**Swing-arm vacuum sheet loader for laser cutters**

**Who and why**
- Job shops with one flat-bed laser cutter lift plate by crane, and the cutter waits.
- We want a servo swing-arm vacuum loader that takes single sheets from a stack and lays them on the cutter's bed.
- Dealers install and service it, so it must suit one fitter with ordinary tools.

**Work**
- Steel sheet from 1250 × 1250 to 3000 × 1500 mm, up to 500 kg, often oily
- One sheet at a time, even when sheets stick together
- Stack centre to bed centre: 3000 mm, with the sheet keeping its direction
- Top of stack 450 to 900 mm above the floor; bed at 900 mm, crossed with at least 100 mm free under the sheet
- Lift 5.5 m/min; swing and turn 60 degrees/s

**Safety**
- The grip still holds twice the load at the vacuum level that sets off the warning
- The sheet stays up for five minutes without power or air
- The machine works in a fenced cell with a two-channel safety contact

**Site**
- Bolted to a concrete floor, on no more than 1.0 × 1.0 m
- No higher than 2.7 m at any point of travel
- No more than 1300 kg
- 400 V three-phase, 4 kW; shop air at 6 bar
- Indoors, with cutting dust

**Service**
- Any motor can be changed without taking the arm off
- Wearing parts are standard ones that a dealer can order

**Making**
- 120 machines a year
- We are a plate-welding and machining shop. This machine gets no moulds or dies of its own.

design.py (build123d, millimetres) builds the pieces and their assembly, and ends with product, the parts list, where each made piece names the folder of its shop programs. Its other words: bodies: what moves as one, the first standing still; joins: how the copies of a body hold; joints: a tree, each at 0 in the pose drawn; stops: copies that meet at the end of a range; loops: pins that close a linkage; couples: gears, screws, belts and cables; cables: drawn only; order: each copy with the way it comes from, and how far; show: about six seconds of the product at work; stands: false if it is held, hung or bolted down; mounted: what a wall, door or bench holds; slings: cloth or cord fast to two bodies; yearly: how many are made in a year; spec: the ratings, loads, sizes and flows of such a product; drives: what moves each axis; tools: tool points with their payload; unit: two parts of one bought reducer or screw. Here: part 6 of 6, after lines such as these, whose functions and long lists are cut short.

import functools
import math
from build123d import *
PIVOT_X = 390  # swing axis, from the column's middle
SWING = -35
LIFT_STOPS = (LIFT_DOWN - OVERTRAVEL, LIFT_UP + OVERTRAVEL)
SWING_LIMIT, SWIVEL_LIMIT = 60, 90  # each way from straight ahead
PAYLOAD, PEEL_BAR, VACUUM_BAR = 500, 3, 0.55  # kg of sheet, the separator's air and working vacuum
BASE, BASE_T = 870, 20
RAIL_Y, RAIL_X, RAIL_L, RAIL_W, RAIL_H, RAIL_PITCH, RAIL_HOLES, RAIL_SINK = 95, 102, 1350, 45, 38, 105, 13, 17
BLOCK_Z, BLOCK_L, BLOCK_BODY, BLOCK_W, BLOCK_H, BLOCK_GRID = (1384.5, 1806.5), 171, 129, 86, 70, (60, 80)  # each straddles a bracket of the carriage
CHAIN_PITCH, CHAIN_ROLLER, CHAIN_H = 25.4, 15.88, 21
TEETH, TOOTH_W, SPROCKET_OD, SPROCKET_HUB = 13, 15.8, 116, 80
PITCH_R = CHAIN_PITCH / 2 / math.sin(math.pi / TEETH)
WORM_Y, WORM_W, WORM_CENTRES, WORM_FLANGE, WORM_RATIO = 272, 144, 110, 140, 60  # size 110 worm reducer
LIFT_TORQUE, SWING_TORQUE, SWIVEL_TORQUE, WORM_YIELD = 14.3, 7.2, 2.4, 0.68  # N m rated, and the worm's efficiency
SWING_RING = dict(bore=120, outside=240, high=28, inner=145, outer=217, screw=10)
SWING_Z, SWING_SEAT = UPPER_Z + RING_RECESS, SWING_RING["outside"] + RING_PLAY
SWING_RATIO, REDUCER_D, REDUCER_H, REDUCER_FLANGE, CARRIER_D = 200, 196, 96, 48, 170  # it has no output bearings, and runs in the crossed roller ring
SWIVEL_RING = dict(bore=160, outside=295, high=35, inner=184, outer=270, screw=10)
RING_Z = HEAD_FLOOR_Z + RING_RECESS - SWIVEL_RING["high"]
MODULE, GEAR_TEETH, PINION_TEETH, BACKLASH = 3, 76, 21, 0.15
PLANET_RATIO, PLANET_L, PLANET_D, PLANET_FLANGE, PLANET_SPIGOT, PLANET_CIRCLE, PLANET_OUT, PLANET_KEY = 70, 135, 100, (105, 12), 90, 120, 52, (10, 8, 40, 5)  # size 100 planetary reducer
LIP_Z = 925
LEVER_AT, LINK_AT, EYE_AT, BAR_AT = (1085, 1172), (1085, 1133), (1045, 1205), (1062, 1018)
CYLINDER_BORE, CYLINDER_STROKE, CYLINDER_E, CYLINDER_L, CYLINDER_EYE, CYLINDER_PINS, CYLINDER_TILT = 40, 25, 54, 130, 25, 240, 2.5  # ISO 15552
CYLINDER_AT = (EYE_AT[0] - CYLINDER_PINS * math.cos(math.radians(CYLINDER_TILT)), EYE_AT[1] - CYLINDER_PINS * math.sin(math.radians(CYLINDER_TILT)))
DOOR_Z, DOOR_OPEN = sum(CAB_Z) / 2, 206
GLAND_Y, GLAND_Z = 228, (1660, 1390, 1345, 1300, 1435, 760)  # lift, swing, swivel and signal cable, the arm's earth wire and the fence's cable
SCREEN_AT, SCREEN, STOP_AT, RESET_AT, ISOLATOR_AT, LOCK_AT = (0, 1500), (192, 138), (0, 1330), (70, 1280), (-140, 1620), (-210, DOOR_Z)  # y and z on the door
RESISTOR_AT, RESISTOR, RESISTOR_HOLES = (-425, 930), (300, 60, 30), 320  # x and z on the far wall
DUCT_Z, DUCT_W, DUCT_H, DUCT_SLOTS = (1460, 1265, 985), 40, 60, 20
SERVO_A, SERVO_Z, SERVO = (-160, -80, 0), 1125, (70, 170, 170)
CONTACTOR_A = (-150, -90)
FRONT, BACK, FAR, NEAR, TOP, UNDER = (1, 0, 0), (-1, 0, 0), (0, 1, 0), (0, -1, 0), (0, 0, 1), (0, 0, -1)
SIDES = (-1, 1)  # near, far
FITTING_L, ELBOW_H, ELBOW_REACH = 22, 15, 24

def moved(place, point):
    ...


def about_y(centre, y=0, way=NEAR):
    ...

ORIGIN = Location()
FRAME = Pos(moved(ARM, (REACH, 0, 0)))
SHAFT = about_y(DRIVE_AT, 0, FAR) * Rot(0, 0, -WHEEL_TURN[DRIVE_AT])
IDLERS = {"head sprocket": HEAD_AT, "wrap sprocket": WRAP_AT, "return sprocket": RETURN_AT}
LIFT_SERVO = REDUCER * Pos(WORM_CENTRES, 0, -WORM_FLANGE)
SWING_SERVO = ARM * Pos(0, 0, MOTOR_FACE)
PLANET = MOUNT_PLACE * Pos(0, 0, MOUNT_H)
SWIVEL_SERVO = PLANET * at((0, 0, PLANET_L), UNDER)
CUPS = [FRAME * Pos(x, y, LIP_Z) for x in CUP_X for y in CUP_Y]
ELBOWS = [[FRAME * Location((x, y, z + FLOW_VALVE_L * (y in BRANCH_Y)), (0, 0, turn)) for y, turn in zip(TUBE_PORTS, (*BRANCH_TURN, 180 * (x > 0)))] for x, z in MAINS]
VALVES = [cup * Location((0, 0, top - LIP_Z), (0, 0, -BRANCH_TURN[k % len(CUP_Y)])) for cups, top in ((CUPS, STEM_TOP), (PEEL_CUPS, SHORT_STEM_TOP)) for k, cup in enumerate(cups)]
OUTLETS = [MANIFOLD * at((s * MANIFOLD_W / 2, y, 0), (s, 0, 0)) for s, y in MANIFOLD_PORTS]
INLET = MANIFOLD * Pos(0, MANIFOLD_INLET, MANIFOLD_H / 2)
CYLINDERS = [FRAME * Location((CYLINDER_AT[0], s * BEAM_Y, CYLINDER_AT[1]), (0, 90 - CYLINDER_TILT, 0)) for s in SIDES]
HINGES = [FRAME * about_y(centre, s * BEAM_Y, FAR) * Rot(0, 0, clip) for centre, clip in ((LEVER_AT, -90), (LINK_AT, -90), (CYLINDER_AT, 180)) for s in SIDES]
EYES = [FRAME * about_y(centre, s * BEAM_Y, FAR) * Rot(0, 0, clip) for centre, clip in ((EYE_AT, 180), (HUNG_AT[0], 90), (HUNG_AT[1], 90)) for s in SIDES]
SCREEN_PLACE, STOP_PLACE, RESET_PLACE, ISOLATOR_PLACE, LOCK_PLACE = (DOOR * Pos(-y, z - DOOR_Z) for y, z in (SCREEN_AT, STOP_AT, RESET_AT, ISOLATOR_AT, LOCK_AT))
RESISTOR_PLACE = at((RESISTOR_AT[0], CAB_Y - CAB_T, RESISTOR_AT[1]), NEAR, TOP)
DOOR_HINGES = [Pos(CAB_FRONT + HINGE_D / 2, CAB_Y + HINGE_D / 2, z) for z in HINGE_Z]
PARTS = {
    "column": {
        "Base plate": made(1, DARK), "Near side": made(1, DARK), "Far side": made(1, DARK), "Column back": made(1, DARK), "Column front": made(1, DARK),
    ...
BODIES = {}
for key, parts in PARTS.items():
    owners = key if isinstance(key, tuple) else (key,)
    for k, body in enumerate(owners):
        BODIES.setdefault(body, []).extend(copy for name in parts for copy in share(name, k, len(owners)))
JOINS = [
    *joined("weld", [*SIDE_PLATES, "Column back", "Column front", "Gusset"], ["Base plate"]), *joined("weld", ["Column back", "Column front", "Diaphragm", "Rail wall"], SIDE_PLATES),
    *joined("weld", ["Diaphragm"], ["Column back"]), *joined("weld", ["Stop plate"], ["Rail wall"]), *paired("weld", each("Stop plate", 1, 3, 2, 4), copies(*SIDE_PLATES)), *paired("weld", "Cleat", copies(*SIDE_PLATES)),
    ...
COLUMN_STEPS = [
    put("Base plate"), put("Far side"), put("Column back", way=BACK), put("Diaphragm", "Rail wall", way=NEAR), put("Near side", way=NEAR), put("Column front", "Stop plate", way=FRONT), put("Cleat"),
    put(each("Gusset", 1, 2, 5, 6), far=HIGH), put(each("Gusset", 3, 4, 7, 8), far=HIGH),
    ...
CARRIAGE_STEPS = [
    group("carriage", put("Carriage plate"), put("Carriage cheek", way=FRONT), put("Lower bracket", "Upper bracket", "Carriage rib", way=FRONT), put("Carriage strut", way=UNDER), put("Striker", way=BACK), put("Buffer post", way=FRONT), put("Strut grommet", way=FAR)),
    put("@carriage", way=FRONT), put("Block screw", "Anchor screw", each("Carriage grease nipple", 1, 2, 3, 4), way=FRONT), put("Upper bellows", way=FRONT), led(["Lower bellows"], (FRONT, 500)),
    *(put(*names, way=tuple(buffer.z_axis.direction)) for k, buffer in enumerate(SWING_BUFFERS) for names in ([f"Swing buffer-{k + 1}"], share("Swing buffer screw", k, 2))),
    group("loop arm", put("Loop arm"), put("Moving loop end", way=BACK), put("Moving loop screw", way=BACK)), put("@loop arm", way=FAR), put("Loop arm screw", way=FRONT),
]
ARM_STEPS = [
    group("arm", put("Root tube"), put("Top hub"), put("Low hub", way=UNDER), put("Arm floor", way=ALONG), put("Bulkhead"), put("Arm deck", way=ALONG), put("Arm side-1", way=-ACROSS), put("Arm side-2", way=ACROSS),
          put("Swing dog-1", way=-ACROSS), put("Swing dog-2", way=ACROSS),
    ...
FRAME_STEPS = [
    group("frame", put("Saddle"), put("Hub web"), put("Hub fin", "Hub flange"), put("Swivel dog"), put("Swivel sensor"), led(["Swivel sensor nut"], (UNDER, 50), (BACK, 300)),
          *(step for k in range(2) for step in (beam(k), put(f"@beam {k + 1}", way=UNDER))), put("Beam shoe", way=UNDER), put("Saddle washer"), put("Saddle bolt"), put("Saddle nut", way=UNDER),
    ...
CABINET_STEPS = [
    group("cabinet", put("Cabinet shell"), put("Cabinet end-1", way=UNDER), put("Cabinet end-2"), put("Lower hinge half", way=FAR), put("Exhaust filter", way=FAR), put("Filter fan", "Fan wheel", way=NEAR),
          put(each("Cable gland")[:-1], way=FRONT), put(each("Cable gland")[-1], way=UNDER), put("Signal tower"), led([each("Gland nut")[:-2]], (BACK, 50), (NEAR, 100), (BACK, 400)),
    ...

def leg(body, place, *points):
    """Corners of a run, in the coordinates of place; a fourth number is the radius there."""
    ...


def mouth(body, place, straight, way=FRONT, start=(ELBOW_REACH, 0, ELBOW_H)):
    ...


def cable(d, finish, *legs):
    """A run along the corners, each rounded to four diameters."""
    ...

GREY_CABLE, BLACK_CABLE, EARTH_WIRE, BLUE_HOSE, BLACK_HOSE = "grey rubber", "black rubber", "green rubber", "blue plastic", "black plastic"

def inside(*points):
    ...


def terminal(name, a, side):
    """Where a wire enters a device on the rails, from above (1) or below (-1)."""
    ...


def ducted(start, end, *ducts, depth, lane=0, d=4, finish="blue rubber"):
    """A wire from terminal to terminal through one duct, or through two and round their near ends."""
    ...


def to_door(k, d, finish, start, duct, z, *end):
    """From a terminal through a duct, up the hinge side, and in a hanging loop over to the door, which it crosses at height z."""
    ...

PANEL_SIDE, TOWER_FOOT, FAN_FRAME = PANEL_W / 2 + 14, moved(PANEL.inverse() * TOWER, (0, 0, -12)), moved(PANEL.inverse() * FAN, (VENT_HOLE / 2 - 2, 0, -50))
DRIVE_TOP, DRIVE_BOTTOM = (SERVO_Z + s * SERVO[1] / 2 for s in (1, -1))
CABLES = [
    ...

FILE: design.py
    cable(6, BLACK_CABLE, inside((SERVO_A[0] - 20, DRIVE_BOTTOM, 165), (SERVO_A[0] - 20, DRIVE_BOTTOM - 30, 165), (-PANEL_SIDE, DRIVE_BOTTOM - 30, 185), (-PANEL_SIDE, DRIVE_BOTTOM + 100, 185)),
          mouth("column", RESISTOR_PLACE, 60, FRONT, (RESISTOR[0] / 2, 0, RESISTOR[2] / 2))[::-1]),  # braking resistor and its thermal switch
    *(ducted(terminal("contactor", a - 10 * s, -1), terminal("safety", 0, -1), 1, depth=22 + 10 * (s > 0), lane=12, d=3) for s, a in zip(SIDES, CONTACTOR_A)),  # mirror contacts
    ducted(terminal("safety", 20, 1), terminal("plc", 120, 1), 0, depth=46, lane=10, d=3),  # the relay's state
    cable(8, "yellow rubber", leg("column", ORIGIN, (-100, BASE / 2, BASE_T + 4), (-100, GLAND_Y, BASE_T + 4), (-100, GLAND_Y, GLAND_Z[-1])),
          inside((-GLAND_Y, GLAND_Z[-1], 40), (-20, GLAND_Z[-1] + 20, 40), (*terminal("terminals", -20, -1), 40))),  # to the fence's door switch, light curtain and stop buttons
    ducted(terminal("terminals", 80, 1), terminal("safety", 20, -1), 2, 1, depth=33, d=5, finish="yellow rubber"),
    ducted(terminal("plc", 160, -1), terminal("terminals", 140, 1), 1, 2, depth=28, d=6, finish=GREY_CABLE),
    ducted(terminal("supply", 160, -1), terminal("breakers", 0, -1), 0, depth=36, lane=8),
    ducted(terminal("breakers", -20, -1), terminal("terminals", 120, 1), 0, 2, depth=38),
    to_door(0, 5, GREY_CABLE, terminal("safety", 0, 1), 0, STOP_AT[1], leg("door", STOP_PLACE, (-18, 0, -38))),
    to_door(5, 4, GREY_CABLE, terminal("safety", 20, 1), 0, RESET_AT[1], leg("door", RESET_PLACE, (-15, 0, -38))),
    to_door(2, 5, GREY_CABLE, terminal("plc", 80, 1), 0, SCREEN_AT[1], leg("door", SCREEN_PLACE, (-40, 0, -48), (-40, 0, -30))),
    cable(5, GREY_CABLE, inside((*terminal("plc", 180, 1), 20), (180, DUCT_Z[0], 20), (PANEL_SIDE, DUCT_Z[0], 20), (PANEL_SIDE, 1630, 20), (TOWER_FOOT[0], 1660, TOWER_FOOT[2]), TOWER_FOOT)),
    cable(4, GREY_CABLE, inside((*terminal("terminals", 100, -1), 25), (100, 835, 25), (150, 835, FAN_FRAME[2]), (175, *FAN_FRAME[1:]), FAN_FRAME)),
]


# ================================================================ product
def hinge(name, on_body, point, axis, moves=None, **more):
    return {"name": name, "type": "hinge", "on": on_body, "moves": moves or name, "at": list(point), "axis": list(axis), **more}


def suction(start, end):
    return {"of": "air", "bar": VACUUM_BAR, "in": list(start), "out": list(end), "bore": 4}


ELBOW_MOUTH, FITTING_MOUTH = (ELBOW_REACH - 3, 0, ELBOW_H), (0, 0, FITTING_L - 3)
LIFT_FORCE = LIFT_TORQUE * WORM_RATIO * WORM_YIELD / PITCH_R * 1000
SWIVEL_RATIO = PLANET_RATIO * GEAR_TEETH / PINION_TEETH
CRANK, FIXED_LINK = math.dist(LEVER_AT, EYE_AT), math.dist(LEVER_AT, CYLINDER_AT)
SHUT, OPEN = (math.degrees(math.acos((CRANK ** 2 + FIXED_LINK ** 2 - pins ** 2) / (2 * CRANK * FIXED_LINK))) for pins in (CYLINDER_PINS, CYLINDER_PINS + CYLINDER_STROKE))
ROCKERS = ("near lever", "far lever", "near link", "far link")
CYLINDER_FORCE = math.pi / 4 * CYLINDER_BORE ** 2 * PEEL_BAR / 10

product = {
    "name": "Servo swing-arm vacuum sheet loader",
    "yearly": 120,
    "pieces": {name: entry if "bought" in entry else {"folder": name.lower().replace(" ", "_").replace("-", "_"), **entry} for parts in PARTS.values() for name, (_, entry) in parts.items()},
    "bodies": BODIES,
    "joins": JOINS,
    "joints": [
        {"name": "lift", "type": "slide", "on": "column", "moves": "carriage", "at": [RAIL_X + RAIL_H / 2, 0, sum(BLOCK_Z) / 2], "axis": list(TOP), "range": list(LIFT_STOPS)},
        hinge("swing", "carriage", (PIVOT_X, 0, SWING_Z - SWING_RING["high"] / 2), TOP, "arm", range=[-SWING_LIMIT - SWING, SWING_LIMIT - SWING]),
        hinge("swivel", "arm", moved(FRAME, (0, 0, RING_Z + SWIVEL_RING["high"] / 2)), TOP, "frame", range=[-SWIVEL_LIMIT + SWING, SWIVEL_LIMIT + SWING]),
        *(hinge(name, "frame", place.position, FAR, range=[0, OPEN - SHUT]) for name, place in zip(ROCKERS, HINGES)),
        hinge("separator", "near lever", EYES[2].position, FAR, range=[SHUT - OPEN, 0]),
        *(hinge(f"{side} barrel", "frame", place.position, FAR, range=[-3.5, 0]) for side, place in zip(("near", "far"), CYLINDERS)),
        *({"name": f"{side} rod", "type": "slide", "on": f"{side} barrel", "moves": f"{side} rod", "at": list(moved(place, (0, 0, CYLINDER_L))), "axis": list(place.z_axis.direction), "range": [0, CYLINDER_STROKE]} for side, place in zip(("near", "far"), CYLINDERS)),
        hinge("drive shaft", "column", SHAFT.position, NEAR),
        *(hinge(name, "column", about_y(centre).position, NEAR) for name, centre in IDLERS.items()),
        hinge("lift rotor", "column", LIFT_SERVO.position, TOP),
        hinge("swing rotor", "arm", SWING_SERVO.position, TOP),
        hinge("pinion", "arm", PLANET.position, TOP),
        hinge("swivel rotor", "arm", SWIVEL_SERVO.position, TOP),
        hinge("door", "column", DOOR_HINGES[0].position, UNDER, range=[0, DOOR_OPEN], after={"lock cam": 90}, holds_by=["Door lock cam-1", "Cabinet shell-1"]),
        hinge("lock cam", "door", LOCK_PLACE.position, FRONT, range=[0, 90], holds_by=["Door lock cam-1", "Door lock-1"]),  # its stops and detent lie inside the lock
    ],
    "stops": [{"joint": "lift", "at": LIFT_STOPS[0], "between": ["Striker-1", "Lift buffer-1"]}, {"joint": "lift", "at": LIFT_STOPS[1], "between": ["Striker-3", "Lift buffer-3"]}],
    "loops": [{"between": list(pair), "at": list(eye.position), "axis": list(FAR)} for pair, eye in zip([("near rod", ROCKERS[0]), ("far rod", ROCKERS[1]), *((name, "separator") for name in ROCKERS[1:])], EYES[:2] + EYES[3:])],
    "couples": [  # written from each axis back to its motor; the anchor is no wheel, but ties the chain's straight run to the carriage
        {"follows": "drive shaft", "drive": "lift", "ratio": 360 / (TEETH * CHAIN_PITCH), "between": ["Drive sprocket-1", "Chain anchor-1"], "belt": "Chain-1"},
        {"follows": "head sprocket", "drive": "drive shaft", "between": ["Idler sprocket-1", "Drive sprocket-1"], "belt": "Chain-1"},
        {"follows": "wrap sprocket", "drive": "drive shaft", "between": ["Idler sprocket-2", "Drive sprocket-1"], "belt": "Chain-1", "crossed": True},
        {"follows": "return sprocket", "drive": "drive shaft", "between": ["Idler sprocket-3", "Drive sprocket-1"], "belt": "Chain-1"},
        {"follows": "lift rotor", "drive": "drive shaft", "ratio": WORM_RATIO, "between": ["Worm-1", "Worm wheel-1"], "unit": True},
        {"follows": "swing rotor", "drive": "swing", "ratio": SWING_RATIO, "between": ["Cycloid input-1", "Cycloid carrier-1"], "unit": True},
        {"follows": "pinion", "drive": "swivel", "ratio": -GEAR_TEETH / PINION_TEETH, "between": ["Pinion-1", "Ring gear-1"]},
        {"follows": "swivel rotor", "drive": "pinion", "ratio": PLANET_RATIO, "between": ["Planetary sun-1", "Planetary carrier-1"], "unit": True},
    ],
    "drives": [
        {"joint": "lift", "by": ["Lift motor stator-1", "Lift motor rotor-1"], "rated": round(LIFT_FORCE, -2), "peak": round(1.5 * LIFT_FORCE, -2), "speed": 92, "brake": True},  # the servo drive holds the torque to this for the worm's sake, and lower on the way down
        {"joint": "swing", "by": ["Swing motor stator-1", "Swing motor rotor-1"], "rated": round(SWING_TORQUE * SWING_RATIO * 0.8, -1), "peak": 3400, "speed": 60, "brake": True},  # the payload is 23 times the rotor's inertia, and is stopped in 1 s
        {"joint": "swivel", "by": ["Swivel motor stator-1", "Swivel motor rotor-1"], "rated": round(SWIVEL_TORQUE * SWIVEL_RATIO * 0.87, -1), "peak": 800, "speed": 60, "brake": True},  # held to this for the reducer's sake; the payload is 25 times the rotor's inertia
        {"joint": "near rod", "by": ["Cylinder barrel-1", "Cylinder rod-1"], "rated": round(CYLINDER_FORCE), "peak": round(CYLINDER_FORCE), "speed": 100},  # the far cylinder works beside it off the same valve
    ],
    "tools": [{"on": "Saddle-1", "at": list(moved(FRAME, (0, 0, LIP_Z))), "payload_kg": PAYLOAD}],
    "slings": [["Lower bellows-1", "column", "carriage"], ["Upper bellows-1", "column", "carriage"]],  # they fold and guard the chain, but the buffers stop the lift before they are taut
    "cables": CABLES,
    "order": COLUMN_STEPS + CARRIAGE_STEPS + ARM_STEPS + FRAME_STEPS + CABINET_STEPS,
    "show": [
        {"move": {"lift": -500}, "seconds": 1.2},
        {"move": {"near rod": CYLINDER_STROKE}, "seconds": 0.4},
        {"move": {"lift": 100, "near rod": 0}, "seconds": 1.2},
        {"move": {"swing": 80, "swivel": -80}, "seconds": 1.5},
        {"move": {"lift": -150}, "seconds": 0.6},
        {"move": {"lift": 0}, "seconds": 0.6},
        {"move": {"swing": 0, "swivel": 0}, "seconds": 1.5},
    ],
    "stands": False,
    "mounted": ["Base plate-1"],
    "spec": {
        "grams": 1100000,
        "volts": 400,
        "watts": 4000,
        "flows": [  # the vacuum's way between the hoses: cup and stem, cross tube, manifold; the pressure lies so far under the air's
            suction(moved(CUPS[0], (0, 0, 20)), moved(VALVES[0], ELBOW_MOUTH)),
            suction(moved(ELBOWS[0][0], ELBOW_MOUTH), moved(ELBOWS[0][-1], ELBOW_MOUTH)),
            suction(moved(OUTLETS[0], FITTING_MOUTH), moved(INLET, FITTING_MOUTH)),
        ],
    },
}
